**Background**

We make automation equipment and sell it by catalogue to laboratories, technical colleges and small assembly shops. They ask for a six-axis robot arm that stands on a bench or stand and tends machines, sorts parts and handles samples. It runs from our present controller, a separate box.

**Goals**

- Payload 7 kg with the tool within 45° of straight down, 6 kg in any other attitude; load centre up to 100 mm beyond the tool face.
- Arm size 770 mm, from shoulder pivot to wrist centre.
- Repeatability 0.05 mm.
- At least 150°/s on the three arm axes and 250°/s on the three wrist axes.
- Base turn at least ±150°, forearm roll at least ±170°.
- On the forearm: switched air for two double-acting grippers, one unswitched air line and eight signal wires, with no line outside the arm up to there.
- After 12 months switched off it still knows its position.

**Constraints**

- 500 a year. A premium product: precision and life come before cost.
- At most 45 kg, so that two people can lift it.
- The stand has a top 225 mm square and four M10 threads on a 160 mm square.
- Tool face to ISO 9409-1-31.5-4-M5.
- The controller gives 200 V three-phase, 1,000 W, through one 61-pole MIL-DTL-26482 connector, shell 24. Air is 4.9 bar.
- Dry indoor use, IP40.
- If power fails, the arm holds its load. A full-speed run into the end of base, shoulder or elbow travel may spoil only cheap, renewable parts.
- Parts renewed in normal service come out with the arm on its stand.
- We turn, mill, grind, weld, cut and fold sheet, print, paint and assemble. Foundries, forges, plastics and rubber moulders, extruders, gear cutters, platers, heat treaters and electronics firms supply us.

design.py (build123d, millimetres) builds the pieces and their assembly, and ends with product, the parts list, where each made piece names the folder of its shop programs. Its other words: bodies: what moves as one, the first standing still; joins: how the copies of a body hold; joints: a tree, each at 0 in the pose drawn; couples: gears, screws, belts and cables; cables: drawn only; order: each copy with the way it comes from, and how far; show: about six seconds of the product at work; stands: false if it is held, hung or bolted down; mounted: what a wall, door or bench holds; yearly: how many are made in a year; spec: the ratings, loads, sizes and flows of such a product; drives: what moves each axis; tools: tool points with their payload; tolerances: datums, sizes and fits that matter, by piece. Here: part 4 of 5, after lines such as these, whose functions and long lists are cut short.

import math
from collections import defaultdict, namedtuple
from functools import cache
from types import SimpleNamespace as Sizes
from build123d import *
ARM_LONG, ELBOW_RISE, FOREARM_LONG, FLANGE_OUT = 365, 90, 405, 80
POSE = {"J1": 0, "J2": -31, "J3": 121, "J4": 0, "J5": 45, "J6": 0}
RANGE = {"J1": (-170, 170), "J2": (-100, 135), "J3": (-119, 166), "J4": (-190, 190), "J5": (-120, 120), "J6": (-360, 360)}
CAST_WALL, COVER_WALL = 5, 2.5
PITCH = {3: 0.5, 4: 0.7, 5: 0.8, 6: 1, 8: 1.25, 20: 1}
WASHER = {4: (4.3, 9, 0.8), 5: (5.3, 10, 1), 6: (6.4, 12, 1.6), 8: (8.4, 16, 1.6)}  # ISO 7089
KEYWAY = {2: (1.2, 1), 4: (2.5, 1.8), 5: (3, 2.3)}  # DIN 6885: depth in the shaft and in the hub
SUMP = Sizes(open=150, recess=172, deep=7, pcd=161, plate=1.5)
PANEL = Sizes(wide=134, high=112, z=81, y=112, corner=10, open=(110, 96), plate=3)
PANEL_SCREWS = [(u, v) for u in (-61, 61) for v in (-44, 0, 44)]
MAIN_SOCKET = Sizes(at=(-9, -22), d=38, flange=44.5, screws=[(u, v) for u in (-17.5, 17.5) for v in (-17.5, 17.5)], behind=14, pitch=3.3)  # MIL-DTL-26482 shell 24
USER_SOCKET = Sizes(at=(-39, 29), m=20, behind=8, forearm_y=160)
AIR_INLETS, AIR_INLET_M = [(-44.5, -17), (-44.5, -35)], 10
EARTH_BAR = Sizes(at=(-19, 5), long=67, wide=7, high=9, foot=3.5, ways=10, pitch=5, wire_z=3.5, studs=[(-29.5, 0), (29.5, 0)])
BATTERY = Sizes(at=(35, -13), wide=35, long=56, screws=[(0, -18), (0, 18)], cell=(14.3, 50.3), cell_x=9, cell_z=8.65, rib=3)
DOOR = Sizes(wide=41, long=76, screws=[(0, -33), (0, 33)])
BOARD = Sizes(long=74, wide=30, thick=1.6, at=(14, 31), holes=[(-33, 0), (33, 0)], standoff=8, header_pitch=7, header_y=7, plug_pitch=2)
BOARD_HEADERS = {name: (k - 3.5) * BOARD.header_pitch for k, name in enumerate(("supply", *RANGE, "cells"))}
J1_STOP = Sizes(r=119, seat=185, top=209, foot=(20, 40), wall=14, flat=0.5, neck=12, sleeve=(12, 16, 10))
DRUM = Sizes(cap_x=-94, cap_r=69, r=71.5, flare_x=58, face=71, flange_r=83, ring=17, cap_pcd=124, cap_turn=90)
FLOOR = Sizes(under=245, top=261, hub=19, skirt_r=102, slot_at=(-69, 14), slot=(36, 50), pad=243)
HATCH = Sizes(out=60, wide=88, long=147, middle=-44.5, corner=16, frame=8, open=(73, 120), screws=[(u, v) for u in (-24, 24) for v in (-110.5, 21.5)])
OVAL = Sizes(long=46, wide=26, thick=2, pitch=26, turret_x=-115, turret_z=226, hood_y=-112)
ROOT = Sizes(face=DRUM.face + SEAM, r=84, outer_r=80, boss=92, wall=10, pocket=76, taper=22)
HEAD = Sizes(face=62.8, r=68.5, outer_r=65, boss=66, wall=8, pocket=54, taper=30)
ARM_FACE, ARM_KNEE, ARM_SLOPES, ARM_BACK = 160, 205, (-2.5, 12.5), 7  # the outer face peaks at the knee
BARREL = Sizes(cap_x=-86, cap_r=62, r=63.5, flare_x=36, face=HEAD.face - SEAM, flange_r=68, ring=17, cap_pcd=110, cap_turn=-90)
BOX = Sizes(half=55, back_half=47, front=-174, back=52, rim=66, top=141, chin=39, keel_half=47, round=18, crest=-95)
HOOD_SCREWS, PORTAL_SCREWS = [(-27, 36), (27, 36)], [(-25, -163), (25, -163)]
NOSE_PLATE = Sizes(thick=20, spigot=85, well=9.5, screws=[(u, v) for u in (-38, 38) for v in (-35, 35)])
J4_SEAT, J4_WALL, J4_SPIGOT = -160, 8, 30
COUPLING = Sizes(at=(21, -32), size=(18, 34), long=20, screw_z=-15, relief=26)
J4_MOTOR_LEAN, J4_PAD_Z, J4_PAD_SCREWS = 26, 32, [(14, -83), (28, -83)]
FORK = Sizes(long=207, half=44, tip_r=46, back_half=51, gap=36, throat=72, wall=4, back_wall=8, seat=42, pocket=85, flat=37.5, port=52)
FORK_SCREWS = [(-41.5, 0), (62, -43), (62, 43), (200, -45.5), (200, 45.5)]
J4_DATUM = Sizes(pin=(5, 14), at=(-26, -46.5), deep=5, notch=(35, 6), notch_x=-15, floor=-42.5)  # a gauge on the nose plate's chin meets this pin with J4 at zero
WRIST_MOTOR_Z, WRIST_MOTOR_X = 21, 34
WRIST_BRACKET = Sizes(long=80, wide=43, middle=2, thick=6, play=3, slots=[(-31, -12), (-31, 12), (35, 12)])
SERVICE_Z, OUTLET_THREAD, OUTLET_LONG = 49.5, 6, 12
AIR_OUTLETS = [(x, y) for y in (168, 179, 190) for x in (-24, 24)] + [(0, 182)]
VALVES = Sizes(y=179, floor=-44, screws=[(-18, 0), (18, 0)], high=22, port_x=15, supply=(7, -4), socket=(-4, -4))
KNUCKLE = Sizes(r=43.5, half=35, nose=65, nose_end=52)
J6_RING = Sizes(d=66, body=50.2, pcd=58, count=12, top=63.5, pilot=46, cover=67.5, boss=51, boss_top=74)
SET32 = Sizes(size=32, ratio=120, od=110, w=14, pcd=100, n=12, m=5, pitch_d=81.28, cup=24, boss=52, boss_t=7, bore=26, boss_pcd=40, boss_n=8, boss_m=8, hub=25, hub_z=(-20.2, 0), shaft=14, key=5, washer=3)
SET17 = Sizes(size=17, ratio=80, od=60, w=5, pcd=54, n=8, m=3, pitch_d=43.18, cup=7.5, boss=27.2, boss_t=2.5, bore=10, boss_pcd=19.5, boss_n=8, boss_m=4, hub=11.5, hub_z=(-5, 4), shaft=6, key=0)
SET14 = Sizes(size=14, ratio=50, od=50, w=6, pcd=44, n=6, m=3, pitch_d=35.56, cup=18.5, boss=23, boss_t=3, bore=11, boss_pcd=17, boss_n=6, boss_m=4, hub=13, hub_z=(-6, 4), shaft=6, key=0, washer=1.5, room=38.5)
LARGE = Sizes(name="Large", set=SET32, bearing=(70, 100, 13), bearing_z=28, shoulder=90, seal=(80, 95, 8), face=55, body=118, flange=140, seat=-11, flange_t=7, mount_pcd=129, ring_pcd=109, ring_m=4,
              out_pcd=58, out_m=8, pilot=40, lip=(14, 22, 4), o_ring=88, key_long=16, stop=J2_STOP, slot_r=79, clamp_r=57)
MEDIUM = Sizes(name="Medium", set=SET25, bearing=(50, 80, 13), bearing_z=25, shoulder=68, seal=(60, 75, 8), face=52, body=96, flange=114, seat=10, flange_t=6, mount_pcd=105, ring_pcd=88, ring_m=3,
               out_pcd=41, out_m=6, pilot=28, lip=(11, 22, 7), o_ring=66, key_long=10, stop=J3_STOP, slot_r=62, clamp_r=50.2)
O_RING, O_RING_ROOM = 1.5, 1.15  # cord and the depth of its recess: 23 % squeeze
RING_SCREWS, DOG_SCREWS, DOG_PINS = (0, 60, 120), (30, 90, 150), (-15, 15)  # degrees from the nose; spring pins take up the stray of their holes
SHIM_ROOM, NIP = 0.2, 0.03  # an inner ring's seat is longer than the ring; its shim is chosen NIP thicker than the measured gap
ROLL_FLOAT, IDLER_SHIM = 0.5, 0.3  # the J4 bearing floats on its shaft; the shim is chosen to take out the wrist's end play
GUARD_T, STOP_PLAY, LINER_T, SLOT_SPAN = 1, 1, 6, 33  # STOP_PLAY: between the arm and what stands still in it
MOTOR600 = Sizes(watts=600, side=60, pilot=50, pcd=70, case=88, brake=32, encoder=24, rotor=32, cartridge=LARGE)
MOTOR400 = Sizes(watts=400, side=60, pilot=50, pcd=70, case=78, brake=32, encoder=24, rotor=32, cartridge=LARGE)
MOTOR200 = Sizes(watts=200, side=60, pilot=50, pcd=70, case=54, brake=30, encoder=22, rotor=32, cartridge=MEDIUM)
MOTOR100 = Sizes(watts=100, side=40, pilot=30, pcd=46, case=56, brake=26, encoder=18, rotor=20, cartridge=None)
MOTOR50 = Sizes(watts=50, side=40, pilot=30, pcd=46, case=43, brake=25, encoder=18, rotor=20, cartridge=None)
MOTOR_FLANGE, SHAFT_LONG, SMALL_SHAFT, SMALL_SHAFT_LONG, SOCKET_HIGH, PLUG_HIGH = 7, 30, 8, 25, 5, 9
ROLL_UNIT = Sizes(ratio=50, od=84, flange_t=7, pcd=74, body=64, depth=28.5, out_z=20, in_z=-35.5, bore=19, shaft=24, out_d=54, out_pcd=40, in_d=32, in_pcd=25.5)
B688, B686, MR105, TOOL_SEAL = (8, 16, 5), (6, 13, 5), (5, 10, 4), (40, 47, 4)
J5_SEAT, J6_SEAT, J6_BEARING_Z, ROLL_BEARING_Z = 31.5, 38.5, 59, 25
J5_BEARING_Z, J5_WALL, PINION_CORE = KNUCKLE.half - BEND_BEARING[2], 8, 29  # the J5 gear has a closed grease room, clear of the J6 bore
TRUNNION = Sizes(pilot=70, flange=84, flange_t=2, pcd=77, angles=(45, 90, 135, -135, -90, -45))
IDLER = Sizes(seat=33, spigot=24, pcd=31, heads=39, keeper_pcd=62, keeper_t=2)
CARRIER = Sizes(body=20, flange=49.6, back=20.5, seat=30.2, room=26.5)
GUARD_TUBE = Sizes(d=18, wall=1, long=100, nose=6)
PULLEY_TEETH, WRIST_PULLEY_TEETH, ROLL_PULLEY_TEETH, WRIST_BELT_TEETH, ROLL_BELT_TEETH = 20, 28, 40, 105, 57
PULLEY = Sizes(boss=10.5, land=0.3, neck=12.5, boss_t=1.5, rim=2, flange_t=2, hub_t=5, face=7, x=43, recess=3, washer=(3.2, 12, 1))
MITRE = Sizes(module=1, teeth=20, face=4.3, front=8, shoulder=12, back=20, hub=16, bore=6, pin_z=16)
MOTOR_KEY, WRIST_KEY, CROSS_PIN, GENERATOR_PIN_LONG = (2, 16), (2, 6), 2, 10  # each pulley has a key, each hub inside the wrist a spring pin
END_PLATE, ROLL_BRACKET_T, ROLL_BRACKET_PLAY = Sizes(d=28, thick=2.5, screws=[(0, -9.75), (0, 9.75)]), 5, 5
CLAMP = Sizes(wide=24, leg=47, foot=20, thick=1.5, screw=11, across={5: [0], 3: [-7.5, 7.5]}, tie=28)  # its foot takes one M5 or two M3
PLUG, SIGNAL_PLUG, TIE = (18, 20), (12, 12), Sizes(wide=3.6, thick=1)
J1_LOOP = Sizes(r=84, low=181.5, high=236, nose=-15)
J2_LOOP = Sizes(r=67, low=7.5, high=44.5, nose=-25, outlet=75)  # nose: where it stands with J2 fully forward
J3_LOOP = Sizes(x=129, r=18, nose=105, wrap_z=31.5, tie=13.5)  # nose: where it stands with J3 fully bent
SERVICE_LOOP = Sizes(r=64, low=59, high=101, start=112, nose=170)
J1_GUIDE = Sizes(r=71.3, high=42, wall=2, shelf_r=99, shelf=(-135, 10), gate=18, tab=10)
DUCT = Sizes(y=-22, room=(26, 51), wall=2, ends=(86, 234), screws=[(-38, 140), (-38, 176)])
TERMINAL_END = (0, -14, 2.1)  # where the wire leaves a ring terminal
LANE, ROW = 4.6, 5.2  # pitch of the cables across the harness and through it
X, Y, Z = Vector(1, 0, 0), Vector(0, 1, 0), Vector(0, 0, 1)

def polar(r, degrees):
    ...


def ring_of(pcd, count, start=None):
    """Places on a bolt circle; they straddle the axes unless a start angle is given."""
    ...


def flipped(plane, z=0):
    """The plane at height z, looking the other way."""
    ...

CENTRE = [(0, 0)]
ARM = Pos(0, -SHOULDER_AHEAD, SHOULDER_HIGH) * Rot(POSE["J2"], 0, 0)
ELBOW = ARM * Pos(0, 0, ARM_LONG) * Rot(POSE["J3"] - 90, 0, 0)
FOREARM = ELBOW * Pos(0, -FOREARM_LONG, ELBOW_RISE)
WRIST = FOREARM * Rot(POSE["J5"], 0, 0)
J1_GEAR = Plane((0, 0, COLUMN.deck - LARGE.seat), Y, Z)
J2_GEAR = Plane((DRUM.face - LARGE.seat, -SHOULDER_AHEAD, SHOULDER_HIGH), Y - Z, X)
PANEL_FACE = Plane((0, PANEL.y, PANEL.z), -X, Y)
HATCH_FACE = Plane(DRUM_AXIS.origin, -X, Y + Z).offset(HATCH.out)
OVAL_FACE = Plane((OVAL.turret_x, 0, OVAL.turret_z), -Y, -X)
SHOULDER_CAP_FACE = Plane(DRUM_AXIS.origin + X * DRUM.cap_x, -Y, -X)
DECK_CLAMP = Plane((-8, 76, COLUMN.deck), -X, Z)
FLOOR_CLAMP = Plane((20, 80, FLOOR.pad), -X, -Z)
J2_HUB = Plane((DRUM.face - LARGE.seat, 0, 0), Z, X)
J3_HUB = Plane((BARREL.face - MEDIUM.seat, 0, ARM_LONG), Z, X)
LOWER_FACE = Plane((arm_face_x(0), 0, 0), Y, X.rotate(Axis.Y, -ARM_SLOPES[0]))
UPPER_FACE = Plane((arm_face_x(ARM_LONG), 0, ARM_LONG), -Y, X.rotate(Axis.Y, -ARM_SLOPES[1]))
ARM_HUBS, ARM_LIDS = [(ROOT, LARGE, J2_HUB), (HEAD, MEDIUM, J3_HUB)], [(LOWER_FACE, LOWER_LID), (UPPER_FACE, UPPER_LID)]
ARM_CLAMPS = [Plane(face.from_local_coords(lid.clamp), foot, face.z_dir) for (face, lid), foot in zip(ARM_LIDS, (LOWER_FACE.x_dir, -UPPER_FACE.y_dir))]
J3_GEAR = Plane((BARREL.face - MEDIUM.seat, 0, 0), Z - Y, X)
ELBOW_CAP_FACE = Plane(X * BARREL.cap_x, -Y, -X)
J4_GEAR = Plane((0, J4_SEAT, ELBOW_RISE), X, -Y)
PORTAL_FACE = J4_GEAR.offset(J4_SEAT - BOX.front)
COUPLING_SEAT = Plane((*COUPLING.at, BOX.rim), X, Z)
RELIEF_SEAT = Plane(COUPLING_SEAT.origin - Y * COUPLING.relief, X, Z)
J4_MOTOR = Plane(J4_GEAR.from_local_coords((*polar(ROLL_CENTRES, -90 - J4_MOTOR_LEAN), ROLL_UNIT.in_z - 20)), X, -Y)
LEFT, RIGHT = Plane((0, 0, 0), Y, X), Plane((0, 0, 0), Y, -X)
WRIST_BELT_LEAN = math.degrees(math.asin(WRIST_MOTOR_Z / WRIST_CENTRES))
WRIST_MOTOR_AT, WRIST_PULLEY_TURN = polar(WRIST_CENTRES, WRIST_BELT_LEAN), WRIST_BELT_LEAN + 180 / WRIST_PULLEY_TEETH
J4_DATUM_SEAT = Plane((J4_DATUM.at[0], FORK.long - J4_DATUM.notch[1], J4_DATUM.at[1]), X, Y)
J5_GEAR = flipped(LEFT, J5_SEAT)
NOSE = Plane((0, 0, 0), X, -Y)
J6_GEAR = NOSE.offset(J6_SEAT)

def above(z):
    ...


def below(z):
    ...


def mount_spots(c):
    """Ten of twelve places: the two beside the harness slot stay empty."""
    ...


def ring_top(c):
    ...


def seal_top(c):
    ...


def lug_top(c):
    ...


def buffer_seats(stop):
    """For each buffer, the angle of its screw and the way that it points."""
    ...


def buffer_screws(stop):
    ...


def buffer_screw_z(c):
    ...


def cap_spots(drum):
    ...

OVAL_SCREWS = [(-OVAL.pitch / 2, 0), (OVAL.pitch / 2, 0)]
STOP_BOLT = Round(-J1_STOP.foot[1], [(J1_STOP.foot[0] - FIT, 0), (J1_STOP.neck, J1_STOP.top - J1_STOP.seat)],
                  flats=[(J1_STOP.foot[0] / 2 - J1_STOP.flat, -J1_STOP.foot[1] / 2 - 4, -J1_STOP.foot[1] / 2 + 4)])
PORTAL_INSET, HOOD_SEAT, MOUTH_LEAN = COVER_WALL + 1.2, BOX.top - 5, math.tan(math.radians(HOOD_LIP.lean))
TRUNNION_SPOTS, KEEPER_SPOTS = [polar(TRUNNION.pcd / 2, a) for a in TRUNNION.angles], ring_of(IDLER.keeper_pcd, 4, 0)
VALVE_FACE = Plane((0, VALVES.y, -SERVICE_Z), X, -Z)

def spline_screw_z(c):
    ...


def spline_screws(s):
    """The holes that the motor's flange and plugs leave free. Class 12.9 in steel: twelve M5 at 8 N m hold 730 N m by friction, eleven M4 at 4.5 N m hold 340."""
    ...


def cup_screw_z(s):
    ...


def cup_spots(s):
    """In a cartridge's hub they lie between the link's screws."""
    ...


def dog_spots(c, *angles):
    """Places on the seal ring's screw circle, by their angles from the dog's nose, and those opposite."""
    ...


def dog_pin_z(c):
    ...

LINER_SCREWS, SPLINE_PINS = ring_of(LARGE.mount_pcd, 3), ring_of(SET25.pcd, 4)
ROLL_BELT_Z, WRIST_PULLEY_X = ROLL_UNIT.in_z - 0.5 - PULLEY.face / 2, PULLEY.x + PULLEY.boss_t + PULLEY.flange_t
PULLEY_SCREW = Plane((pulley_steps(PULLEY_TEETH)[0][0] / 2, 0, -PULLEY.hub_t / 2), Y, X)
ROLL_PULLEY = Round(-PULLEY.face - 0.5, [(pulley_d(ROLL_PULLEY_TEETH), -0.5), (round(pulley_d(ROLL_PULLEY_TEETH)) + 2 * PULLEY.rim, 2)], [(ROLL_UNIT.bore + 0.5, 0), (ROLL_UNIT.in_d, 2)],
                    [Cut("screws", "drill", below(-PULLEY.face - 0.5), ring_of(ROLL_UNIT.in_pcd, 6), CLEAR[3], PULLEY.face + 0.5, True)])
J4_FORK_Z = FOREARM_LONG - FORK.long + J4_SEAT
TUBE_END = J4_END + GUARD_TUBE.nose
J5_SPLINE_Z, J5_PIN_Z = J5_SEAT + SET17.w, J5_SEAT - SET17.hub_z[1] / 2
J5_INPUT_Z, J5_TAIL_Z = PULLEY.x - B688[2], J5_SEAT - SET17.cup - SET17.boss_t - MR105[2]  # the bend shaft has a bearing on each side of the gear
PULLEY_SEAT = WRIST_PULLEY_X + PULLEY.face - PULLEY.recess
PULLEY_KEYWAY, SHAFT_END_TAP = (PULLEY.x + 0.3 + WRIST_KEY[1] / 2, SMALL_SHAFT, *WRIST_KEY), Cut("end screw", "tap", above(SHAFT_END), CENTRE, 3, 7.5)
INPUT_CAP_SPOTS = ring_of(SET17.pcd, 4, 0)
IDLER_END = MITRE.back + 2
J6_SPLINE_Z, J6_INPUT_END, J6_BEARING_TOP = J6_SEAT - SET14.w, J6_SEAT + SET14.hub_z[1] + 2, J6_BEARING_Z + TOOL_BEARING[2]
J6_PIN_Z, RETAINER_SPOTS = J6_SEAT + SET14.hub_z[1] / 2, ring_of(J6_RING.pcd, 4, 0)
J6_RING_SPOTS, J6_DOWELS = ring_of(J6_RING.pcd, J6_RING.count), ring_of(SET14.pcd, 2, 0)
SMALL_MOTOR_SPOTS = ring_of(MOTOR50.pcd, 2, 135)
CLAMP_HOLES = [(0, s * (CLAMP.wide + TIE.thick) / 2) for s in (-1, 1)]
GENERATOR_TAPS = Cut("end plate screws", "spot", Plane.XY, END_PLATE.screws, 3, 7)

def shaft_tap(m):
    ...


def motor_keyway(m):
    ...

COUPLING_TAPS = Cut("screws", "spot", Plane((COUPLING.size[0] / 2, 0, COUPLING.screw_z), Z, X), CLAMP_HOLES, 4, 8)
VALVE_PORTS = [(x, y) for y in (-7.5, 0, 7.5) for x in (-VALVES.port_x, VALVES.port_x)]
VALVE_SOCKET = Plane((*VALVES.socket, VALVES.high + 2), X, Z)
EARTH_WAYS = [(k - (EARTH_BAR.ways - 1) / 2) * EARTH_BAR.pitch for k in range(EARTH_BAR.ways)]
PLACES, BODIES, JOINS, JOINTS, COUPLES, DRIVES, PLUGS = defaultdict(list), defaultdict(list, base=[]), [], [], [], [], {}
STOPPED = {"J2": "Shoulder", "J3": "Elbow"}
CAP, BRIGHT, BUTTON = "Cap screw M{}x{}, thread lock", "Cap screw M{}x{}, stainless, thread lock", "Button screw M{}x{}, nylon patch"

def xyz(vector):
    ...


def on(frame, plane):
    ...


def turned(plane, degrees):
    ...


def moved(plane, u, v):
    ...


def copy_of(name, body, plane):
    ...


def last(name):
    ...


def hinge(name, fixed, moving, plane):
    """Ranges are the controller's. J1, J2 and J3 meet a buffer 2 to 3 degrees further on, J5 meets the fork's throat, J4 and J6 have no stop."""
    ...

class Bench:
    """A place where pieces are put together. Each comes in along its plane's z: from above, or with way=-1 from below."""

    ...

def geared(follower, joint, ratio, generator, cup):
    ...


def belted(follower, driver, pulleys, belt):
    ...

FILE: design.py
def cartridge(joint, m, gear, out, case, output):
    """Motor, strain wave gear, output bearing and seals of a main joint. gear, out: the planes of its case and output."""
    c, rotor = m.cartridge, f"{joint} rotor"
    s, size = c.set, c.name
    hub = Bench(f"{joint} output")
    first = hub.put(f"{size} output hub", output, out)
    hub.put("Dowel 4x10", output, out.offset(c.face - 6), spots=[(c.out_pcd / 2, 0)], press=first)
    hub.bearing(f"{size} crossed roller bearing", case, output, gear.offset(c.bearing_z), -1)
    JOINS.append([last(f"{size} crossed roller bearing inner ring"), first, "press"])
    hub.put(f"{size} race shim", output, out.offset(c.bearing_z - SHIM_ROOM), -1)
    hub.put(f"{size} race clamp", output, out.offset(s.cup), -1)
    cup = hub.put(f"Flexspline {s.size}", output, out, -1)
    hub.put(f"{size} cup clamp", output, out.offset(cup_screw_z(s)), -1)
    hub.screws(s.boss_m, 5 * s.m, output, flipped(out, cup_screw_z(s)), cup_spots(s))

    drive, back = Bench(f"{joint} motor"), gear.offset(-SHAFT_LONG)
    plate = drive.put(f"{size} motor plate", case, gear)
    drive.put(f"{size} motor seal", case, back.offset(3.5), -1, press=plate)
    drive.motor(joint, m, case, back)
    drive.screws(4, 16, case, flipped(back, -MOTOR_FLANGE), ring_of(m.pcd, 4))
    drive.key(f"{size} key", rotor, back, motor_keyway(m))
    generator = [copy_of(f"{part} {s.size}", rotor, gear) for part in ("Wave generator", "Oldham ring", "Generator hub")]
    drive.step(generator, gear.z_dir)
    geared(rotor, joint, s.ratio * (1 if joint == "J3" else -1), generator[0], cup)
    drive.put("Shaft end plate", rotor, gear)
    drive.screws(3, 8, rotor, gear.offset(END_PLATE.thick), END_PLATE.screws)
    drive.screws(4, 12, rotor, gear.offset(END_PLATE.thick), CENTRE)
    drive.put(f"{size} O-ring", case, gear.offset(-s.w - O_RING_ROOM / 2))

    unit = Bench(f"{joint} drive")
    housing = unit.put(f"{size} gear housing", case, gear)
    unit.put(f"{size} O-ring", case, gear.offset(O_RING_ROOM / 2), -1)
    spline = unit.put(f"Circular spline {s.size}", case, gear, -1)
    if c is MEDIUM:
        unit.put("Spline pin", case, gear.offset(0.5 - s.w), -1, SPLINE_PINS, press=spline)
    unit.fit(hub, gear.z_dir)
    ring = unit.put(f"{size} seal ring", case, gear)
    if joint in STOPPED:
        unit.put(f"{size} dog pin", case, gear.offset(dog_pin_z(c)), spots=dog_spots(c, *DOG_PINS), press=housing)
    unit.screws(c.ring_m, 16, case, gear.offset(ring_top(c)), dog_spots(c, *RING_SCREWS, *DOG_SCREWS * (joint not in STOPPED)))
    unit.put(f"{size} output seal", case, flipped(gear, seal_top(c)), -1, press=ring)
    unit.fit(drive, -gear.z_dir)
    unit.screws(s.m, 5 * s.m + 5, case, flipped(gear, spline_screw_z(c)), spline_screws(s))
    if joint != "J1":
        done = len(unit.steps)
        clamp(unit, case, turned(flipped(moved(back, c.clamp_r, 0)), 180), standing=joint == "J2", earthed=joint == "J2", screw=8)
        unit.steps[done:] = [{"put": step["put"], "path": [xyz(gear.z_dir * -10), xyz(gear.y_dir * -90)]} for step in unit.steps[done:]]
    return unit


def mount(bench, joint, c, body, gear):
    flange, guard = gear.offset(c.seat + c.flange_t), gear.offset(ring_top(c))
    bench.screws(c.set.m, 16, body, flange, mount_spots(c))
    if joint == "J1":
        bench.put("Harness guide", body, flipped(flange, J1_GUIDE.high), -1)
        bench.screws(3, 8, body, flange.offset(J1_GUIDE.wall), LINER_SCREWS, BUTTON)
    if joint == "J2":
        bench.put("Harness liner", body, flange)
        bench.screws(3, 8, body, flange.offset(LINER_T - 3.5), LINER_SCREWS)
    if joint in STOPPED:
        bench.put(f"{STOPPED[joint]} harness guard", body, guard)
        bench.put(f"{STOPPED[joint]} stop dog", body, guard.offset(GUARD_T))
        bench.screws(c.ring_m, 20, body, guard.offset(GUARD_T + c.stop.thick - c.ring_m), dog_spots(c, *DOG_SCREWS))


def bolt_hub(bench, c, body, hub, wall, long):
    seat, spots = hub.offset(c.face + wall), ring_of(c.out_pcd, 8)
    bench.put(f"Washer M{c.out_m}", body, seat, spots=spots)
    bench.screws(c.out_m, long, body, seat.offset(WASHER[c.out_m][2]), spots)


def buffers(bench, c, hub):
    """They go in and come out with the arm in place and only its cover off: at J2 by their ports, at J3 by the upper window."""
    stop = c.stop
    for seat, way in buffer_seats(stop):
        floor = turned(hub, seat).offset(lug_top(c))
        bench.put(f"{STOPPED[stop.joint]} buffer", "arm", floor if way > 0 else flipped(floor, stop.thick))
        to_window = [hub.x_dir * -38, hub.x_dir * -27 + hub.y_dir * 6 * way, hub.y_dir * 16 * way] * (c is MEDIUM)
        bench.by_way_of(*to_window, hub.z_dir * 100, turn={"at": xyz(hub.origin), "axis": xyz(hub.z_dir), "angle": way * stop.slide})
    bench.screws(3, 8, "arm", hub.offset(buffer_screw_z(c)), buffer_screws(stop), BUTTON)


def tie(bench, body, plane, holder):
    """Ties the harness to the sheet that lies along the plane's x. Returns the middle of the harness."""
    bench.wind("Cable tie", body, plane, "tied")
    JOINS.append([last("Cable tie"), last(holder), "tie"])
    return plane.from_local_coords((0, -CLAMP.thick - 0.25 - ROW, 0))


def clamp(bench, body, seat, standing=False, earthed=False, m=5, screw=10, lead=180):
    """A harness clamp whose leg hangs past the edge of its seat, or stands up from it."""
    way, top = 1 if standing else -1, seat.offset(CLAMP.thick)
    bench.put("Harness clamp", body, Plane((seat if standing else top).origin, seat.y_dir * -way, seat.z_dir * way), way)
    if earthed:
        bench.put("Bond terminal", body, turned(moved(top, CLAMP.screw, 0), lead))
    bench.screws(m, screw, body, top.offset(0.8 * earthed), [(CLAMP.screw, v) for v in CLAMP.across[m]], BUTTON)


def tie_to_clamp(bench, body, along_leg=True, height=CLAMP.tie):
    plane = Plane(PLACES["Harness clamp"][-1])
    across = plane.x_dir if along_leg else plane.z_dir
    return tie(bench, body, Plane(plane.from_local_coords((0, CLAMP.thick, height)), across, across.cross(plane.y_dir)), "Harness clamp")


def plugged(key, name, body, plane, mouth):
    """A socket or the valves, with the plug of their cable."""
    bench, PLUGS[key] = Bench(key), on(plane.location, mouth)
    bench.put("Signal plug", body, PLUGS[key], snap=bench.put(name, body, plane))
    return bench


def coupling(bench):
    """Parts the harness under the hood, so that the J4 belt comes off over the socket. Returns where a tie keeps J4's twist from it."""
    clamp(bench, "elbow", on(ELBOW, RELIEF_SEAT), standing=True)
    relief = tie_to_clamp(bench, "elbow", along_leg=False)
    seat = on(ELBOW, COUPLING_SEAT)
    mouth = PLUGS["coupling"] = on(seat.location, Plane((-COUPLING.size[0] / 2, -COUPLING.screw_z, CLAMP.tie), X, Y))
    clamp(bench, "elbow", seat, standing=True)
    socket = bench.put("Coupling socket", "elbow", mouth, seat.z_dir)
    bench.screws(4, 8, "elbow", on(mouth.location, COUPLING_TAPS.plane).offset(CLAMP.thick), CLAMP_HOLES, BUTTON)
    bench.put("Coupling plug", "elbow", mouth, snap=socket)
    return relief


def small_motor(joint, m, body, plane, bracket, bracket_plane, belt_turn, pulley_plane):
    """A wrist or roll motor on its bracket, with its pulley."""
    bench, rotor = Bench(f"{joint} motor"), f"{joint} rotor"
    bench.put(bracket, body, bracket_plane)
    bench.motor(joint, m, body, plane, belt_turn)
    bench.screws(4, 12, body, flipped(turned(plane, 90 * (joint != "J4")), -MOTOR_FLANGE), SMALL_MOTOR_SPOTS)
    bench.key("Motor key", rotor, turned(plane, belt_turn), motor_keyway(m))
    bench.pulley = bench.put("Small pulley", rotor, pulley_plane, plane.z_dir)
    bench.set_screw(3, 6, rotor, pulley_plane.offset(PULLEY_SCREW.origin.Z), SMALL_SHAFT / 2 - KEYWAY[MOTOR_KEY[0]][0] + MOTOR_KEY[0])
    return bench


def connector_panel():
    bench, outside, inside = Bench("connector panel"), PANEL_FACE.offset(PANEL.plate), lambda spot: flipped(moved(PANEL_FACE, *spot))
    plate = bench.put("Connector plate", "base", PANEL_FACE)
    bench.put("Standoff", "base", inside(BOARD.at).offset(-PANEL.plate), spots=BOARD.holes, press=plate)  # standoffs and studs clinch themselves in
    bench.put("Earth stud", "base", inside(EARTH_BAR.at).offset(-PANEL.plate), spots=EARTH_BAR.studs, press=plate)
    bench.put("Earth bar", "base", inside(EARTH_BAR.at))
    bench.put("Earth nut", "base", inside(EARTH_BAR.at).offset(EARTH_BAR.foot), spots=EARTH_BAR.studs)
    bench.put("Main socket", "base", moved(outside, *MAIN_SOCKET.at))
    bench.screws(3, 6, "base", moved(outside, *MAIN_SOCKET.at).offset(3), MAIN_SOCKET.screws, BUTTON)
    bench.fit(plugged("base socket", "User socket", "base", moved(outside, *USER_SOCKET.at), below(-USER_SOCKET.behind)), outside.z_dir)
    bench.put("Socket nut", "base", inside(USER_SOCKET.at))
    bench.put("Socket cap", "base", moved(outside, *USER_SOCKET.at).offset(6))
    bench.put("Air inlet", "base", outside, spots=AIR_INLETS)
    for spot in AIR_INLETS:
        bench.put("Air inlet nut", "base", inside(spot))
    board = inside(BOARD.at).offset(BOARD.standoff - PANEL.plate)
    bench.put("Encoder backup board", "base", board)
    bench.screws(3, 6, "base", board.offset(BOARD.thick), BOARD.holes, BUTTON)
    door, tray = Bench("battery door"), inside(BATTERY.at).offset(-PANEL.plate)
    door.put("Battery door", "base", moved(outside, *BATTERY.at))
    holder = door.put("Battery holder", "base", tray)
    door.screws(3, 6, "base", tray.offset(BATTERY.rib), BATTERY.screws, BUTTON)
    door.put("Backup cell", "base", on(tray.location, Plane.XZ.shift_origin((0, 0, BATTERY.cell_z))), tray.z_dir, [(s * BATTERY.cell_x, 0) for s in (-1, 1)], snap=holder)
    bench.fit(door, outside.z_dir)
    bench.screws(3, 6, "base", moved(outside, *BATTERY.at).offset(PANEL.plate), DOOR.screws, BUTTON)
    return bench


def cover(bench, name, body, plane, spots, m=4):
    bench.put(name, body, plane)
    bench.screws(m, 8, body, plane.offset(COVER_WALL), spots, BUTTON)

def wrist_unit(mitre_turn):
    """The wrist body with its J5 bearings and the whole of J6."""
    left, nose, bend, gear = (on(WRIST, plane) for plane in (LEFT, NOSE, J5_GEAR, J6_GEAR))
    shaft = turned(nose, 180 / MITRE.teeth - mitre_turn)
    pinion = Bench("J6 input")
    carrier = pinion.put("Pinion carrier", "wrist", nose)
    spindle = pinion.put("Pinion shaft", "J6 input", shaft)
    for k in range(2):
        pinion.bearing("Bearing 686", "wrist", "J6 input", nose.offset(CARRIER.back + 1 + k * B686[2]), 1, glue=carrier)
    pinion.put("Shim ring", "J6 input", nose.offset(J6_SPLINE_Z - 1))
    generator = pinion.put("Wave generator 14", "J6 input", shaft.offset(J6_SEAT))
    pinion.cross_pin(GENERATOR_PIN_LONG, "J6 input", shaft.offset(J6_PIN_Z), spindle, generator)
    mitre = pinion.put("Mitre gear", "J6 input", shaft, -1)
    pinion.cross_pin(MITRE.hub, "J6 input", shaft.offset(MITRE.pin_z), spindle, mitre)

    head = Bench("J6 gear")
    ring = head.put("J6 outer ring", "wrist", nose)
    for name, spot in zip(("Dowel 3x12", "Diamond pin 3x12"), J6_DOWELS):
        head.put(name, "wrist", nose.offset(CARRIER.seat), -1, [spot], press=ring)
    head.bearing("Small crossed roller bearing", "wrist", "flange", nose.offset(J6_BEARING_Z), 1)
    retainer = head.put("J6 retainer", "wrist", nose)
    head.screws(3, 10, "wrist", nose.offset(J6_RING.cover), RETAINER_SPOTS, BRIGHT)
    head.put("Flange seal", "wrist", flipped(nose, J6_RING.boss_top), -1, press=retainer)
    head.put("Tool flange", "flange", nose, press=last("Small crossed roller bearing inner ring"))
    head.put("Small race shim", "flange", nose.offset(J6_BEARING_Z - SHIM_ROOM), -1)
    head.put("Small race clamp", "flange", gear.offset(SET14.cup), -1)
    cup = head.put("Flexspline 14", "flange", gear, -1)
    head.put("Small cup clamp", "flange", gear.offset(cup_screw_z(SET14)), -1)
    head.screws(SET14.boss_m, 12, "flange", flipped(gear, cup_screw_z(SET14)), cup_spots(SET14))  # class 12.9 at 4.5 N m: they hold 40 N m
    head.put("Circular spline 14", "wrist", gear, -1)
    head.fit(pinion, -nose.z_dir)
    head.screws(3, 16, "wrist", flipped(nose, CARRIER.seat), ring_of(SET14.pcd, SET14.n))
    hinge("J6", "wrist", "flange", nose.offset(FLANGE_OUT))
    hinge("J6 input", "wrist", "J6 input", gear)
    geared("J6 input", "J6", -SET14.ratio, generator, cup)

    bench = Bench("wrist")
    body = bench.put("Wrist body", "wrist", Plane(WRIST))
    bench.bearing("Bearing MR105", "wrist", "J5 input", left.offset(J5_TAIL_Z), 1, glue=body)
    bench.put("Cup pilot", "wrist", bend.offset(SET17.cup), -1, glue=body)
    bench.bearing("Bend bearing", "wrist", "forearm", left.offset(J5_BEARING_Z), 1, press=body)
    bench.fit(head, nose.z_dir)
    bench.screws(3, 20, "wrist", nose.offset(J6_RING.cover), J6_RING_SPOTS)
    return bench


def trunnions(left, right):
    """The J5 spline meshes with the round cup, in sight through its trunnion; the wave generator follows on its own cap."""
    bend, shaft = on(FOREARM, J5_GEAR), turned(left, WRIST_PULLEY_TURN)
    drive = Bench("J5 gear")
    drive.put("Drive trunnion", "forearm", turned(left, 180))
    drive.put("Circular spline 17", "forearm", bend)
    drive.screws(3, 10, "forearm", bend, ring_of(SET17.pcd, SET17.n))
    cap = Bench("J5 input")
    first = cap.put("Bend cap", "forearm", left)
    cap.bearing("Bearing 688", "forearm", "J5 input", left.offset(J5_INPUT_Z), -1, glue=first)
    spindle = cap.put("Bend shaft", "J5 input", shaft, -1)
    generator = cap.put("Wave generator 17", "J5 input", flipped(shaft, J5_SEAT))
    cap.cross_pin(GENERATOR_PIN_LONG, "J5 input", shaft.offset(J5_PIN_Z), spindle, generator)
    hinge("J5 input", "forearm", "J5 input", left.offset(PULLEY.x))
    geared("J5 input", "J5", -SET17.ratio, generator, last("Flexspline 17"))

    idler, shaft = Bench("J6 cross shaft"), turned(right, WRIST_PULLEY_TURN)
    first = idler.put("Idler trunnion", "wrist", on(WRIST, RIGHT))
    idler.bearing("Bearing 688", "wrist", "J6 cross shaft", right.offset(PULLEY.x - B688[2]), -1, glue=first)
    idler.put("Bearing spacer", "J6 cross shaft", right, -1)
    idler.bearing("Bearing 688", "wrist", "J6 cross shaft", right.offset(IDLER_END), -1, glue=first)
    spindle = idler.put("Cross shaft", "J6 cross shaft", shaft, -1)
    pinion = last("Mitre gear")
    gear = idler.put("Mitre gear", "J6 cross shaft", shaft, -1)
    idler.cross_pin(MITRE.hub, "J6 cross shaft", shaft.offset(MITRE.pin_z), spindle, gear)
    hinge("J6 cross shaft", "wrist", "J6 cross shaft", right.offset(PULLEY.x))
    COUPLES.append({"follows": "J6 cross shaft", "drive": "J6 input", "ratio": -1, "between": [gear, pinion]})
    return drive, cap, idler


def build_robot():
    """From the pedestal out; covers go on last. Returns the steps, and where the harness is tied."""
    line, ties = Bench("robot"), {}
    line.put("Pedestal", "base", Plane.XY)
    clamp(line, "base", DECK_CLAMP, earthed=True, lead=225)
    ties["deck"] = tie_to_clamp(line, "base")
    stop = Plane((0, J1_STOP.r, J1_STOP.seat), Y, Z)
    bolt = line.put("Stop bolt", "base", stop)
    line.set_screw(6, 12, "base", stop.offset(-J1_STOP.foot[1] / 2), STOP_BOLT.flats[0][0])
    line.put("Stop sleeve", "base", above(J1_STOP.top - J1_STOP.sleeve[2]), spots=[(0, J1_STOP.r)], press=bolt)
    hinge("J1", "base", "turret", J1_GEAR.offset(LARGE.face))
    line.fit(cartridge("J1", MOTOR400, J1_GEAR, J1_GEAR, "base", "turret"), Z)
    mount(line, "J1", LARGE, "base", J1_GEAR)
    turret = Bench("turret")
    turret.put("Turret", "turret", Plane.XY)
    turret.put("Harness tongue", "turret", FLOOR_CLAMP)
    turret.screws(4, 8, "turret", FLOOR_CLAMP.offset(CLAMP.thick), CENTRE, BUTTON)
    ties["floor"] = tie(turret, "turret", Plane(FLOOR_CLAMP.origin - X * CLAMP.foot, Y, X), "Harness tongue")
    line.fit(turret, Z)
    bolt_hub(line, LARGE, "turret", J1_GEAR, FLOOR.hub, 35)

    root, head = on(ARM, J2_HUB), on(ARM, J3_HUB)
    hinge("J2", "turret", "arm", root)
    line.fit(cartridge("J2", MOTOR600, J2_GEAR, root, "turret", "arm"), X)
    mount(line, "J2", LARGE, "turret", J2_GEAR)
    ties["J2"] = tie_to_clamp(line, "turret")
    arm = Bench("upper arm")
    arm.put("Upper arm", "arm", Plane(ARM))
    duct, face = Bench("J3 duct"), on(ARM, LOWER_FACE)
    duct.put("Insert", "arm", face.offset(-ARM_BACK), spots=DUCT.screws, press=duct.put("Harness duct", "arm", Plane(ARM)))
    arm.fit(duct, -X)
    arm.by_way_of(Plane(ARM).y_dir * -DUCT.y, X * -19, Plane(ARM).z_dir * -sum(DUCT.ends) / 2, X * -120)
    arm.screws(4, 12, "arm", face, DUCT.screws, BUTTON)
    clamp(arm, "arm", on(ARM, ARM_CLAMPS[0]), earthed=True)
    ties["lower"] = tie_to_clamp(arm, "arm", along_leg=False)
    line.fit(arm, X)
    bolt_hub(line, LARGE, "arm", root, ROOT.wall, 25)
    buffers(line, LARGE, root)

    elbow, gear = Bench("elbow"), on(ELBOW, J3_GEAR)
    hinge("J3", "arm", "elbow", head)
    elbow.put("Elbow housing", "elbow", Plane(ELBOW))
    elbow.fit(cartridge("J3", MOTOR200, gear, head, "elbow", "arm"), X)
    mount(elbow, "J3", MEDIUM, "elbow", gear)
    ties["J3"] = tie_to_clamp(elbow, "elbow", height=J3_LOOP.tie)
    line.fit(elbow, -X)
    bolt_hub(line, MEDIUM, "arm", head, HEAD.wall, 20)
    buffers(line, MEDIUM, head)
    clamp(line, "arm", on(ARM, ARM_CLAMPS[1]), m=3, screw=8)
    ties["upper"] = tie_to_clamp(line, "arm", along_leg=False)

    gear, motor, portal, up = on(ELBOW, J4_GEAR), on(ELBOW, J4_MOTOR), on(ELBOW, PORTAL_FACE), Plane(ELBOW)
    toward = 90 - J4_MOTOR_LEAN
    belt = turned(motor, toward).offset(ROLL_BELT_Z - J4_SEAT + J4_MOTOR.origin.Y)
    hinge("J4", "elbow", "forearm", gear.offset(J4_FORK_Z))
    hinge("J4 input", "elbow", "J4 input", gear)
    drive = small_motor("J4", MOTOR100, "elbow", turned(motor, 90), "Roll motor bracket", moved(up.offset(J4_PAD_Z), 0, J4_MOTOR.origin.Y - ROLL_BRACKET_T), toward - 90, belt.offset(-PULLEY.face / 2))
    line.fit(drive, up.z_dir)
    line.slot_screws(5, 14, "elbow", up.offset(J4_PAD_Z + ROLL_BRACKET_T), J4_PAD_SCREWS)
    reducer, shaft = Bench("J4 reducer"), turned(gear, toward + 180 / ROLL_PULLEY_TEETH)
    parts = [copy_of("Roll reducer input", "J4 input", shaft), copy_of("Roll reducer output", "forearm", gear), copy_of("Roll reducer housing", "elbow", gear)]
    reducer.step(parts, gear.z_dir)
    pulley = reducer.put("Roll pulley", "J4 input", shaft.offset(ROLL_UNIT.in_z), -1)
    reducer.screws(3, 12, "J4 input", flipped(shaft, ROLL_UNIT.in_z + ROLL_PULLEY.start), ring_of(ROLL_UNIT.in_pcd, 6))
    line.fit(reducer, gear.z_dir)
    line.screws(3, 16, "elbow", gear.offset(ROLL_UNIT.flange_t), ring_of(ROLL_UNIT.pcd, 12))
    line.wind("Roll belt", "elbow", belt)
    geared("J4 input", "J4", -ROLL_UNIT.ratio, *parts[:2])
    belted("J4 rotor", "J4 input", [drive.pulley, pulley], "Roll belt")
    spindle = Bench("J4 shaft")
    first = spindle.put("Roll shaft", "forearm", gear)
    spindle.put("Guard tube", "forearm", flipped(gear, TUBE_END), glue=first)
    spindle.bearing("Roll bearing", "elbow", "forearm", gear.offset(ROLL_BEARING_Z), 1)
    spindle.put("Nose plate", "elbow", portal, press=last("Roll bearing outer ring"))
    line.fit(spindle, gear.z_dir)
    line.put("Tube grommet", "forearm", flipped(gear, TUBE_END - GUARD_TUBE.long), press=last("Guard tube"))  # stretched over the tube's end
    line.steps[-1]["travel"] = 20
    line.screws(5, 20, "elbow", portal.offset(NOSE_PLATE.thick / 2), NOSE_PLATE.screws)
    ties["J4"] = coupling(line)

    left, right, top, under = on(FOREARM, LEFT), on(FOREARM, RIGHT), on(FOREARM, above(SERVICE_Z)), on(FOREARM, VALVE_FACE)
    forearm = Bench("fork")
    fork = forearm.put("Forearm fork", "forearm", Plane(FOREARM))
    forearm.put("Dowel 5x14", "forearm", on(FOREARM, J4_DATUM_SEAT).offset(-J4_DATUM.deep), press=fork)
    line.fit(forearm, gear.z_dir)
    line.screws(3, 30, "forearm", gear.offset(J4_FORK_Z + FORK.back_wall), ring_of(ROLL_UNIT.out_pcd, 12))
    line.put("Tube boot", "forearm", gear.offset(TUBE_END), glue=last("Guard tube"))
    line.put("Port plug", "forearm", on(FOREARM, NOSE.offset(-FORK.throat - 0.5)), snap=fork)
    line.fit(plugged("valves", "Valve manifold", "forearm", flipped(under, -SERVICE_Z - VALVES.floor), VALVE_SOCKET), X)
    line.by_way_of(top.z_dir * 12, X * 120)
    line.screws(4, 12, "forearm", under, VALVES.screws, BUTTON)
    line.put("Air outlet", "forearm", top, spots=AIR_OUTLETS)
    line.fit(plugged("forearm socket", "User socket", "forearm", moved(top, 0, USER_SOCKET.forearm_y), below(-USER_SOCKET.behind)), top.z_dir)
    line.put("Socket cap", "forearm", moved(top, 0, USER_SOCKET.forearm_y).offset(6))
    hinge("J5", "forearm", "wrist", left)
    line.fit(wrist_unit(WRIST_PULLEY_TURN + POSE["J5"]), gear.z_dir)
    bend = on(WRIST, J5_GEAR)
    line.put("Flexspline 17", "wrist", bend, -1)
    line.screws(SET17.boss_m, 10, "wrist", flipped(bend, SET17.cup - SET17.boss_t), cup_spots(SET17))
    drive, cap, idler = trunnions(left, right)
    line.fit(drive, X)
    line.screws(3, 8, "forearm", left.offset(FORK.seat + TRUNNION.flange_t), TRUNNION_SPOTS)
    line.fit(cap, X)
    line.screws(3, 6, "forearm", left.offset(PULLEY.x + 1), INPUT_CAP_SPOTS)
    line.fit(idler, -X)
    line.screws(3, 12, "wrist", on(WRIST, RIGHT).offset(IDLER.heads), ring_of(IDLER.pcd, 4))
    line.bearing("Idler bearing", "forearm", "wrist", right.offset(KNUCKLE.half - IDLER_SHIM), 1, press=fork)
    line.put("Idler shim", "forearm", right.offset(FORK.seat - IDLER_SHIM))
    line.put("Bearing keeper", "forearm", right.offset(FORK.seat))
    line.screws(3, 8, "forearm", right.offset(FORK.seat + IDLER.keeper_t), KEEPER_SPOTS)
    for joint, side, driven in (("J5", left, "J5 input"), ("J6", right, "J6 cross shaft")):
        motor, shaft = moved(side, *WRIST_MOTOR_AT).offset(WRIST_MOTOR_X), turned(side, WRIST_PULLEY_TURN)
        belt = turned(moved(side, *WRIST_MOTOR_AT), WRIST_BELT_LEAN).offset(WRIST_PULLEY_X + PULLEY.face / 2)
        drive = small_motor(joint, MOTOR50, "forearm", motor, "Wrist motor plate", motor, WRIST_BELT_LEAN, flipped(belt, PULLEY.face / 2))
        line.fit(drive, side.z_dir)
        line.slot_screws(4, 16, "forearm", motor.offset(WRIST_BRACKET.thick), WRIST_BRACKET.slots)
        line.key("Wrist key", driven, shaft, PULLEY_KEYWAY)
        pulley = line.put("Wrist pulley", driven, shaft.offset(WRIST_PULLEY_X))
        line.put("Pulley washer", driven, shaft.offset(PULLEY_SEAT))
        line.screws(3, 8, driven, shaft.offset(PULLEY_SEAT + PULLEY.washer[2]), CENTRE, BUTTON)
        line.wind("Wrist belt", "forearm", turned(belt, 180))
        belted(f"{joint} rotor", driven, [drive.pulley, pulley], "Wrist belt")
    DRIVES[-1]["with"] = "J5"  # the J6 motor must also turn by 1.4 times J5's angle, or the flange creeps by a fiftieth of that angle; the couples leave that out

    line.fit(connector_panel(), Y)
    line.screws(4, 8, "base", PANEL_FACE.offset(PANEL.plate), PANEL_SCREWS, BUTTON)
    line.put("Bottom plate", "base", below(SUMP.deep))
    line.screws(4, 8, "base", below(SUMP.deep - SUMP.plate), ring_of(SUMP.pcd, 4), BUTTON)
    cover(line, "Shoulder cap", "turret", SHOULDER_CAP_FACE, cap_spots(DRUM))
    cover(line, "Turret cover", "turret", HATCH_FACE, HATCH.screws)
    for name, (face, lid) in zip(("Lower arm cover", "Upper arm cover"), ARM_LIDS):
        cover(line, name, "arm", on(ARM, face), lid.screws)
    cover(line, "Elbow cap", "elbow", on(ELBOW, ELBOW_CAP_FACE), cap_spots(BARREL))
    cover(line, "Elbow hood", "elbow", up.offset(BOX.rim), HOOD_SCREWS)
    line.screws(4, 8, "elbow", up.offset(HOOD_SEAT + COVER_WALL), PORTAL_SCREWS, BUTTON)
    crown = moved(up.offset(BOX.top), 0, OVAL.hood_y)
    line.put("Insert", "elbow", crown, spots=OVAL_SCREWS, press=last("Elbow hood"))  # knurled and melted in
    for name, body, plane in (("Turret blanking plate", "turret", OVAL_FACE), ("Hood blanking plate", "elbow", crown)):
        line.put(name, body, plane)
        line.screws(4, 8, body, plane.offset(OVAL.thick), OVAL_SCREWS, BUTTON)
    for side in (left, right):
        cover(line, "Side cover", "forearm", side.offset(FORK.half), FORK_SCREWS, 3)
    return line.steps, ties


ORDER, TIES = build_robot()


# ================================================================ harness
# Each line below is a group of loose, greased single wires of fine strands in ETFE, 0.8 to 1.4 mm, and all lie in one braided sleeve, left out
# An axis's group also holds its earth core, from the earth bar, and the three screened, twisted pairs of its encoder, 1.8 mm each, from the backup board: two lines inside the group
# The tightest moving loop, R 15, is 8 diameters of a pair. The wires are crimped and tested on the board, threaded with bare contacts, and then clicked into their plugs.
# The bundle is flat, in two rows. A station is (body, middle, heading, direction of its width).
def station(body, frame, point, heading, across):
    plane = on(frame, Plane(point, z_dir=heading))
    wide = Plane(frame).from_local_coords(across) - frame.position
    return body, plane.origin, plane.z_dir, (wide - plane.z_dir * wide.dot(plane.z_dir)).normalized()


def wrap(body, axis, r, z, start, end, width):
    """Stations round an axis, from one angle to another. width: the bundle's, where it crosses the axis's x."""
    count, way = math.ceil(abs(end - start) / 30), math.copysign(90, end - start)
    angles = [start + (end - start) * k / count for k in range(count + 1)]
    return [station(body, axis.location, (*polar(r, a), z), (*polar(1, a + way), 0), width.rotate(Axis.Z, a)) for a in angles]


def rolling_loop(fixed, moving, axis, loop, start, nose, end, width):
    """Out round a gear on one level and back on another. The nose turns half as far as the joint."""
    tip = nose + math.copysign(math.degrees((loop.high - loop.low) / 2 / loop.r), nose - start)
    return [*wrap(fixed, axis, loop.r, loop.low, start, nose, width), station(fixed, axis.location, (*polar(loop.r, tip), (loop.low + loop.high) / 2), Z, width.rotate(Axis.Z, tip)),
            *wrap(moving, axis, loop.r, loop.high, nose, end, width)]


def lane(stations, column, row):
    return [(body, middle + across * column * LANE + heading.cross(across) * row * ROW / 2, heading) for body, middle, heading, across in stations]


def point(body, frame, at, heading):
    return station(body, frame, at, heading, (1, 2, 3))[:3]


def at_plug(name, body, side=None, size=PLUG, way=-1):
    """The end of a cable in the back of a plug, or in one of its sides."""
    return point(body, PLUGS[name].location, *(((0, 0, PLUG_HIGH), Z * way) if side is None else (side * size[0] / 2 + Z * PLUG_HIGH / 2, side * way)))


def at_panel(spot, deep, offset=(0, 0), way=-1):
    return point("base", PANEL_FACE.location, (spot[0] + offset[0], spot[1] + offset[1], PANEL.plate - deep), Z * way)


def at_header(name, pin=0, way=-1):
    """The end of a lead in its plug on the board."""
    return point("base", PLACES["Encoder backup board"][0], (BOARD_HEADERS[name], BOARD.header_y + pin * BOARD.plug_pitch, BOARD.thick), Z * -way)


def at_earth_bar(k):
    """A wire leaves its way, and turns inward."""
    bar, u, b = PLACES["Earth bar"][0], EARTH_WAYS[k], EARTH_BAR
    return point("base", bar, (u, 1 - b.wide / 2, b.wire_z), -Y), point("base", bar, (u, -9, b.wire_z + 7), Z)


def cable(d, colour, *points):
    return {"d": d, "finish": f"{colour} plastic", "through": [[body, xyz(at), xyz(heading)] for body, at, heading in points]}


def harness():
    world, up_arm, shoulder, elbow, roll, mouth = Location(), Plane(ARM), J2_GEAR.location, ELBOW * J3_GEAR.location, ELBOW * J4_GEAR.location, PLUGS["coupling"].location
    main, deep = MAIN_SOCKET.at, MAIN_SOCKET.behind
    # Everything that ends on the panel lies in a slack loop beside the J1 motor, so that the panel comes 250 mm off its seat.
    slack = rolling_loop("base", "base", Plane.XY, SERVICE_LOOP, SERVICE_LOOP.start, SERVICE_LOOP.nose, SERVICE_LOOP.start + 6, X)
    slack.append(station("base", world, TIES["deck"] - Z * (CLAMP.leg - CLAMP.tie), Z, Y))
    rise = [station("base", world, at_panel(main, deep)[1], -Y, -X), *slack]
    # J1: the loop rolls on the machined deck, round the guide. Each leg is 105 degrees long; what the upper leg gains beyond that lies on the guide's shelf.
    j1 = [station("base", world, TIES["deck"], Z, Y), *rolling_loop("base", "turret", Plane.XY, J1_LOOP, 72, J1_LOOP.nose, 55, X),
          station("turret", world, (FLOOR_CLAMP.origin.X + 3, FLOOR_CLAMP.origin.Y - 1.5, J1_LOOP.high - 2.5), (-1, 0.2, 0), Y), station("turret", world, TIES["floor"], -X, Y),
          *wrap("turret", Plane.XY, J1_LOOP.r - 5, J1_LOOP.high - 3, 115, 143, X), station("turret", world, (-66, 12, 254), (0.3, -3, 3), -X)]
    # J2: a second loop in the arm's root, whose nose runs from 25 to 143 degrees behind the slot.
    inlet = [station("turret", world, (-52, -16, 277), (3, -3, 1.4), (-1, -1, 0)), station("turret", world, (-16, -30, 286), (8, -0.5, 2), (0, -1, -0.6)), station("turret", world, TIES["J2"], X, -J2_GEAR.y_dir)]
    j2 = [station("turret", shoulder, (J2_LOOP.r - 0.5, 0, -14), Z, -X),
          *rolling_loop("turret", "arm", J2_GEAR, J2_LOOP, -18, J2_LOOP.nose - (RANGE["J2"][1] - POSE["J2"]) / 2, J2_LOOP.outlet + POSE["J2"], -X),
          station("arm", ARM, (121, 33, 68), (-0.03, -0.8, 1), (-1, -0.9, -0.5)), station("arm", world, TIES["lower"] - up_arm.z_dir * CLAMP.wide / 2, up_arm.z_dir, -X),
          station("arm", world, TIES["lower"] + up_arm.z_dir * CLAMP.wide / 2, up_arm.z_dir, -X)]
    # J3: it winds 277 mm onto the gear over the range, out of a loop that rolls up the duct in the upper arm by half of that.
    loop, crown, r = J3_LOOP, up_arm.to_local_coords(TIES["upper"]), Plane(elbow).to_local_coords(TIES["J3"]).X
    nose, legs = loop.nose + r * math.radians(RANGE["J3"][1] - POSE["J3"]) / 2, [crown.Y - k * loop.r for k in (1, 3)]
    down = UPPER_FACE.y_dir
    j3 = [station("arm", ARM, at, heading, -UPPER_FACE.z_dir) for at, heading in ((crown + (down + Y) * loop.r, -down), (crown, -Y), (crown + (down - Y) * loop.r, down))]
    j3 += [station("arm", ARM, at, heading, -X) for at, heading in (
        ((loop.x - 1, legs[0], DUCT.ends[1] - 4), -Z), ((loop.x, legs[0], nose), -Z), ((loop.x, legs[0] - loop.r, nose - loop.r), -Y), ((loop.x, legs[1], nose), Z),
        ((loop.x - 1, legs[1], DUCT.ends[1] - 4), Z), ((84.5, legs[1] - 2, 316), (-0.09, -0.25, 1)))]
    j3 += [station("elbow", elbow, (*polar(r, 26), loop.wrap_z), (*polar(1, 26 - 90), 0), -Z), station("elbow", elbow, (r + 0.5, 0, 8), -Z, Y), station("elbow", world, TIES["J3"], -X, Plane(elbow).y_dir)]
    trunk = j1 + inlet + j2 + j3
    onward = [station("elbow", ELBOW, (11, -24, 52), (-0.15, 1, 0.25), (0, -0.3, -1)), station("elbow", ELBOW, (12, 17, 73), Z, X), station("elbow", mouth, (0, 0, PLUG_HIGH), -Z, Y)]
    # J4: the loose wires of the forearm's own harness twist over 150 mm, with 3 mm of slack, between a tie in the elbow and the boot on the guard tube.
    j4 = [station("elbow", mouth, (0, 0, -COUPLING.long), -Z, Y), station("elbow", world, TIES["J4"], Plane(roll).z_dir, -Plane(roll).y_dir),
          station("elbow", roll, (0, 0, TUBE_END - GUARD_TUBE.long - 2), Z, -Y), station("forearm", roll, (0, 0, TUBE_END + 1), Z, -Y)]
    valves, top, air = FOREARM * Pos(0, VALVES.y, VALVES.floor + VALVES.high), FOREARM * Pos(0, 0, SERVICE_Z - OUTLET_LONG), "#58a6e0"
    # Each axis: the colour of its group, its way from the main socket, and for the wrist its way on from the coupling.
    first = [at_panel(main, deep, (-6, -12)), *[point("base", world, at, heading) for at, heading in (
        ((30, 66, 40), (1, -0.8, -0.2)), ((66, -8, 28), -Y), ((63, -28, 47), (-0.2, 0, 1)), ((60, -8, 66), Y), ((32, 39.5, 63), -X))]]
    groups = {
        "J1": ("black", first),
        "J2": ("black", [*lane(rise + j1, 2, -1), point("turret", world, (-62, -20, 281), (0.7, -1, 0.8))]),
        "J3": ("#6b3fa0", [*lane(rise + trunk, -2, -1), point("elbow", elbow, (53, -9, -32), (-0.1, 0, -1))]),
        "J4": ("#2456c4", [*lane(rise + trunk, -2, 1), point("elbow", ELBOW, (12, -14, 52), (-0.3, 1, 0.2)), point("elbow", ELBOW, (0, 6, 70), (-0.7, 0, 1))]),
        "J5": ("white", lane(rise + trunk + onward, 0, -1), lane(j4, 0, -1)),
        "J6": ("#d8c020", lane(rise + trunk + onward, 0, 1), lane(j4, 0, 1)),
    }
    # Where a group parts at its motor: the side that each plug is entered by, and the way there.
    entries = {"J1": (-X, []), "J1 encoder": (-X, []), "J3": (Y, [point("elbow", elbow, (41, 0, -66), -Z)]), "J3 encoder": (X, [point("elbow", elbow, at, -Z) for at in ((41, 2, -62), (40, 24, -104))]),
               "J4": (None, [point("elbow", ELBOW, (-11, -16, 105), -Y)]), "J4 encoder": (-Y, [])}
    cables = []
    for k, (joint, (colour, *ways)) in enumerate(groups.items()):
        for d, shade, start, plug, size in ((5, colour, ways[0][:1], joint, PLUG), (1.4, EARTH, at_earth_bar(k + 3), joint, PLUG), (3.5, "grey", [at_header(joint)], f"{joint} encoder", SIGNAL_PLUG)):
            side, between = entries.get(plug, (None, []))
            *to_coupling, last = [*start, *ways[0][1:]], *ways[1:]
            cables += [cable(d, shade, *way) for way in (*to_coupling, [*last, *between, at_plug(plug, last[-1][0], side, size)])]
    cables += [
        cable(3, "grey", *lane(rise + trunk + onward, 1, 1.4)),
        cable(3, "grey", *lane(j4, 1, 1), at_plug("valves", "forearm", Y, SIGNAL_PLUG)),
        cable(4, "dark grey", at_plug("base socket", "base", way=1), point("base", world, (20, 64, 86), (-0.8, -0.3, -1)), *lane(slack + trunk + onward, -1, -1)),
        cable(4, "dark grey", *lane(j4, -1, -1), at_plug("forearm socket", "forearm")),
        cable(4, air, at_panel(AIR_INLETS[0], 16), point("base", world, (18, 72, 68), -X), *lane(slack + trunk, 1, -1.2), *lane(onward, 1, -1)),
        cable(4, air, *lane(j4, 1, -1), point("forearm", valves, (VALVES.supply[0] - 0.5, VALVES.supply[1] + 4, 11), (0.15, -0.7, -0.7)), point("forearm", valves, (*VALVES.supply, 0), -Z)),
        cable(4, air, at_panel(AIR_INLETS[1], 16), point("base", world, (16, 62, 50), (-1, -0.2, 0)), *lane(slack + trunk + onward, -1, 1)),
        cable(4, air, *lane(j4, -1, 1), point("forearm", top, (0, AIR_OUTLETS[-1][1], -14), Z), point("forearm", top, (*AIR_OUTLETS[-1], 0), Z)),
        *[cable(4, air, point("forearm", valves, (*port, 0), Z), point("forearm", top, (*outlet, 0), Z)) for port, outlet in zip(VALVE_PORTS, AIR_OUTLETS)],
        *[cable(1.4, EARTH, *at_earth_bar(k), point("base", PANEL_FACE.location, (-26 + 4 * k, 2, -32), (0.7, -1, 0)), at_panel(main, deep, (-8 + k * MAIN_SOCKET.pitch, 10), 1)) for k in range(3)],
        cable(2.5, EARTH, *at_earth_bar(EARTH_BAR.ways - 1), point("base", world, (8, 70, 125), (0, -0.6, 1)), point("base", world, (3, 61.5, 170), Z), point("base", PLACES["Bond terminal"][0], TERMINAL_END, Y)),
        cable(2.5, EARTH, point("turret", PLACES["Bond terminal"][1], TERMINAL_END, -Y), point("turret", shoulder, (55, 23, -37), X), point("turret", shoulder, (63, 12, -32), (0, -1, 0.5)),
              *lane(j2, 1, 0.2), point("arm", ARM, (144, 19, 158), X), point("arm", ARM, (160, 24, 150), (0.4, 0.7, -0.7)), point("arm", PLACES["Bond terminal"][2], TERMINAL_END, Y)),
    ]
    for colour, pin in (("red", 1), ("black", 0), ("red", -1)):
        cables.append(cable(1.2, colour, at_panel(BATTERY.at, 12, (3 * pin, BATTERY.long / 2 - 1.5)), *[point("base", PANEL_FACE.location, (BATTERY.at[0] + u, v, z + 1.5 * pin), heading) for u, v, z, heading in (
            (-2, 0, -22, -Y), (4, -26, -23, X), (10, 0, -24, Y), (5, 12, -26, Y))], at_header("cells", pin, 1)))
    for colour, pin in (("grey", 2), ("red", 1), ("black", 0)):
        cables.append(cable(1.2, colour, at_header("supply", pin), point("base", PANEL_FACE.location, (-8 + 1.5 * pin, 6, -36), -Y), at_panel(main, deep, (2 + pin * MAIN_SOCKET.pitch, 10), 1)))
    return cables


# ================================================================ parts list
CAST, ALLOY, STEEL, SHEET, PLASTIC = "aluminium A356", "aluminium 6061-T6", "alloy steel 42CrMo4", "mild steel S235", "ABS"
STAINLESS, CLAMP_STEEL, ACETAL = "stainless steel 304", "steel C45", "acetal (POM)"
WHITE, BLUE, BLACK, BARE, ZINC, EARTH = "#e9e8e0 paint", "#1f3585 paint", "blackened steel", "aluminium", "zinc steel", "#7fb52c"


def made(folder, material, finish):
    return {"folder": folder, "material": material, "finish": finish}

def bought(name, material, finish, grams, *threads, **more):
    return {"bought": name, "material": material, "finish": finish, "grams": grams, **({"threads": list(threads)} if threads else {}), **more}


def thread(d, start, end, male=False, pitch=None):
    return {"male": male, "d": d, "pitch": pitch or PITCH[d], "from": xyz(start), "to": xyz(end)}


def tapped(cut):
    return [thread(cut.d, *[cut.plane.from_local_coords((u, v, z)) for z in (0, -cut.depth)]) for u, v in cut.spots]


def motor_parts(m, torque, brake, grams):
    name = f"AC servo motor {m.watts} W, 200 V, {torque} N m, 3000 rpm, 6000 rpm top, with 24 V spring brake {brake} N m and absolute encoder"
    return {f"Motor {m.watts} W stator": bought(name, "steel", "#2b2c2f paint", grams[0]),
            f"Motor {m.watts} W rotor": bought(name, "steel", "ground steel", grams[1], *(tapped(shaft_tap(m)) if m.cartridge else [])),
            f"Motor {m.watts} W brake": bought(name, "steel", "#2b2c2f paint", grams[2]),
            f"Motor {m.watts} W encoder": bought(name, "PBT-GF30", "#e6e6e6 plastic", grams[3])}


def gear_parts(s, torque, grams):
    name = f"strain wave reducer, {'short ' * (s is SET17)}{'high-torque ' * (s is SET32)}cup set of size {s.size}, {s.ratio} to 1, {torque} N m, {'Oldham' if s.key else 'cross-drilled'} hub"
    parts = {"Circular spline": [], "Flexspline": [], "Wave generator": [], "Oldham ring": [], "Generator hub": tapped(GENERATOR_TAPS)}
    return {f"{part} {s.size}": bought(name, "steel", "ground steel", mass, *threads) for (part, threads), mass in zip(parts.items(), grams)}


def rings(piece, name, grams=None):
    return {f"{piece} {ring} ring": bought(name, "bearing steel", "ground steel", grams[k]) if grams else {"bought": name} for k, ring in enumerate(("outer", "inner"))}


def lip_seal(size, grams):
    return bought("rotary shaft seal {} x {} x {}, type A, nbr".format(*size), "rubber", "black rubber", grams)


def race_shim(bore, d, grams):
    return bought(f"shim ring {bore} x {d}, steel, from a set of 0.15 to 0.4 in steps of 0.02", "steel", "bright steel", grams)


def spring_pin(d, long, grams):
    return bought(f"slotted spring pin {d} x {long}, heavy duty, ISO 8752", "spring steel", BLACK, grams)


def screw(name):
    kind, _, size = name.split(",")[0].split()
    return {"bought": {"Cap": "ISO4762", "Button": "ISO7380", "Set": "ISO4026"}[kind] + " " + size, "finish": "stainless steel" if kind == "Button" or "stainless" in name else BLACK}
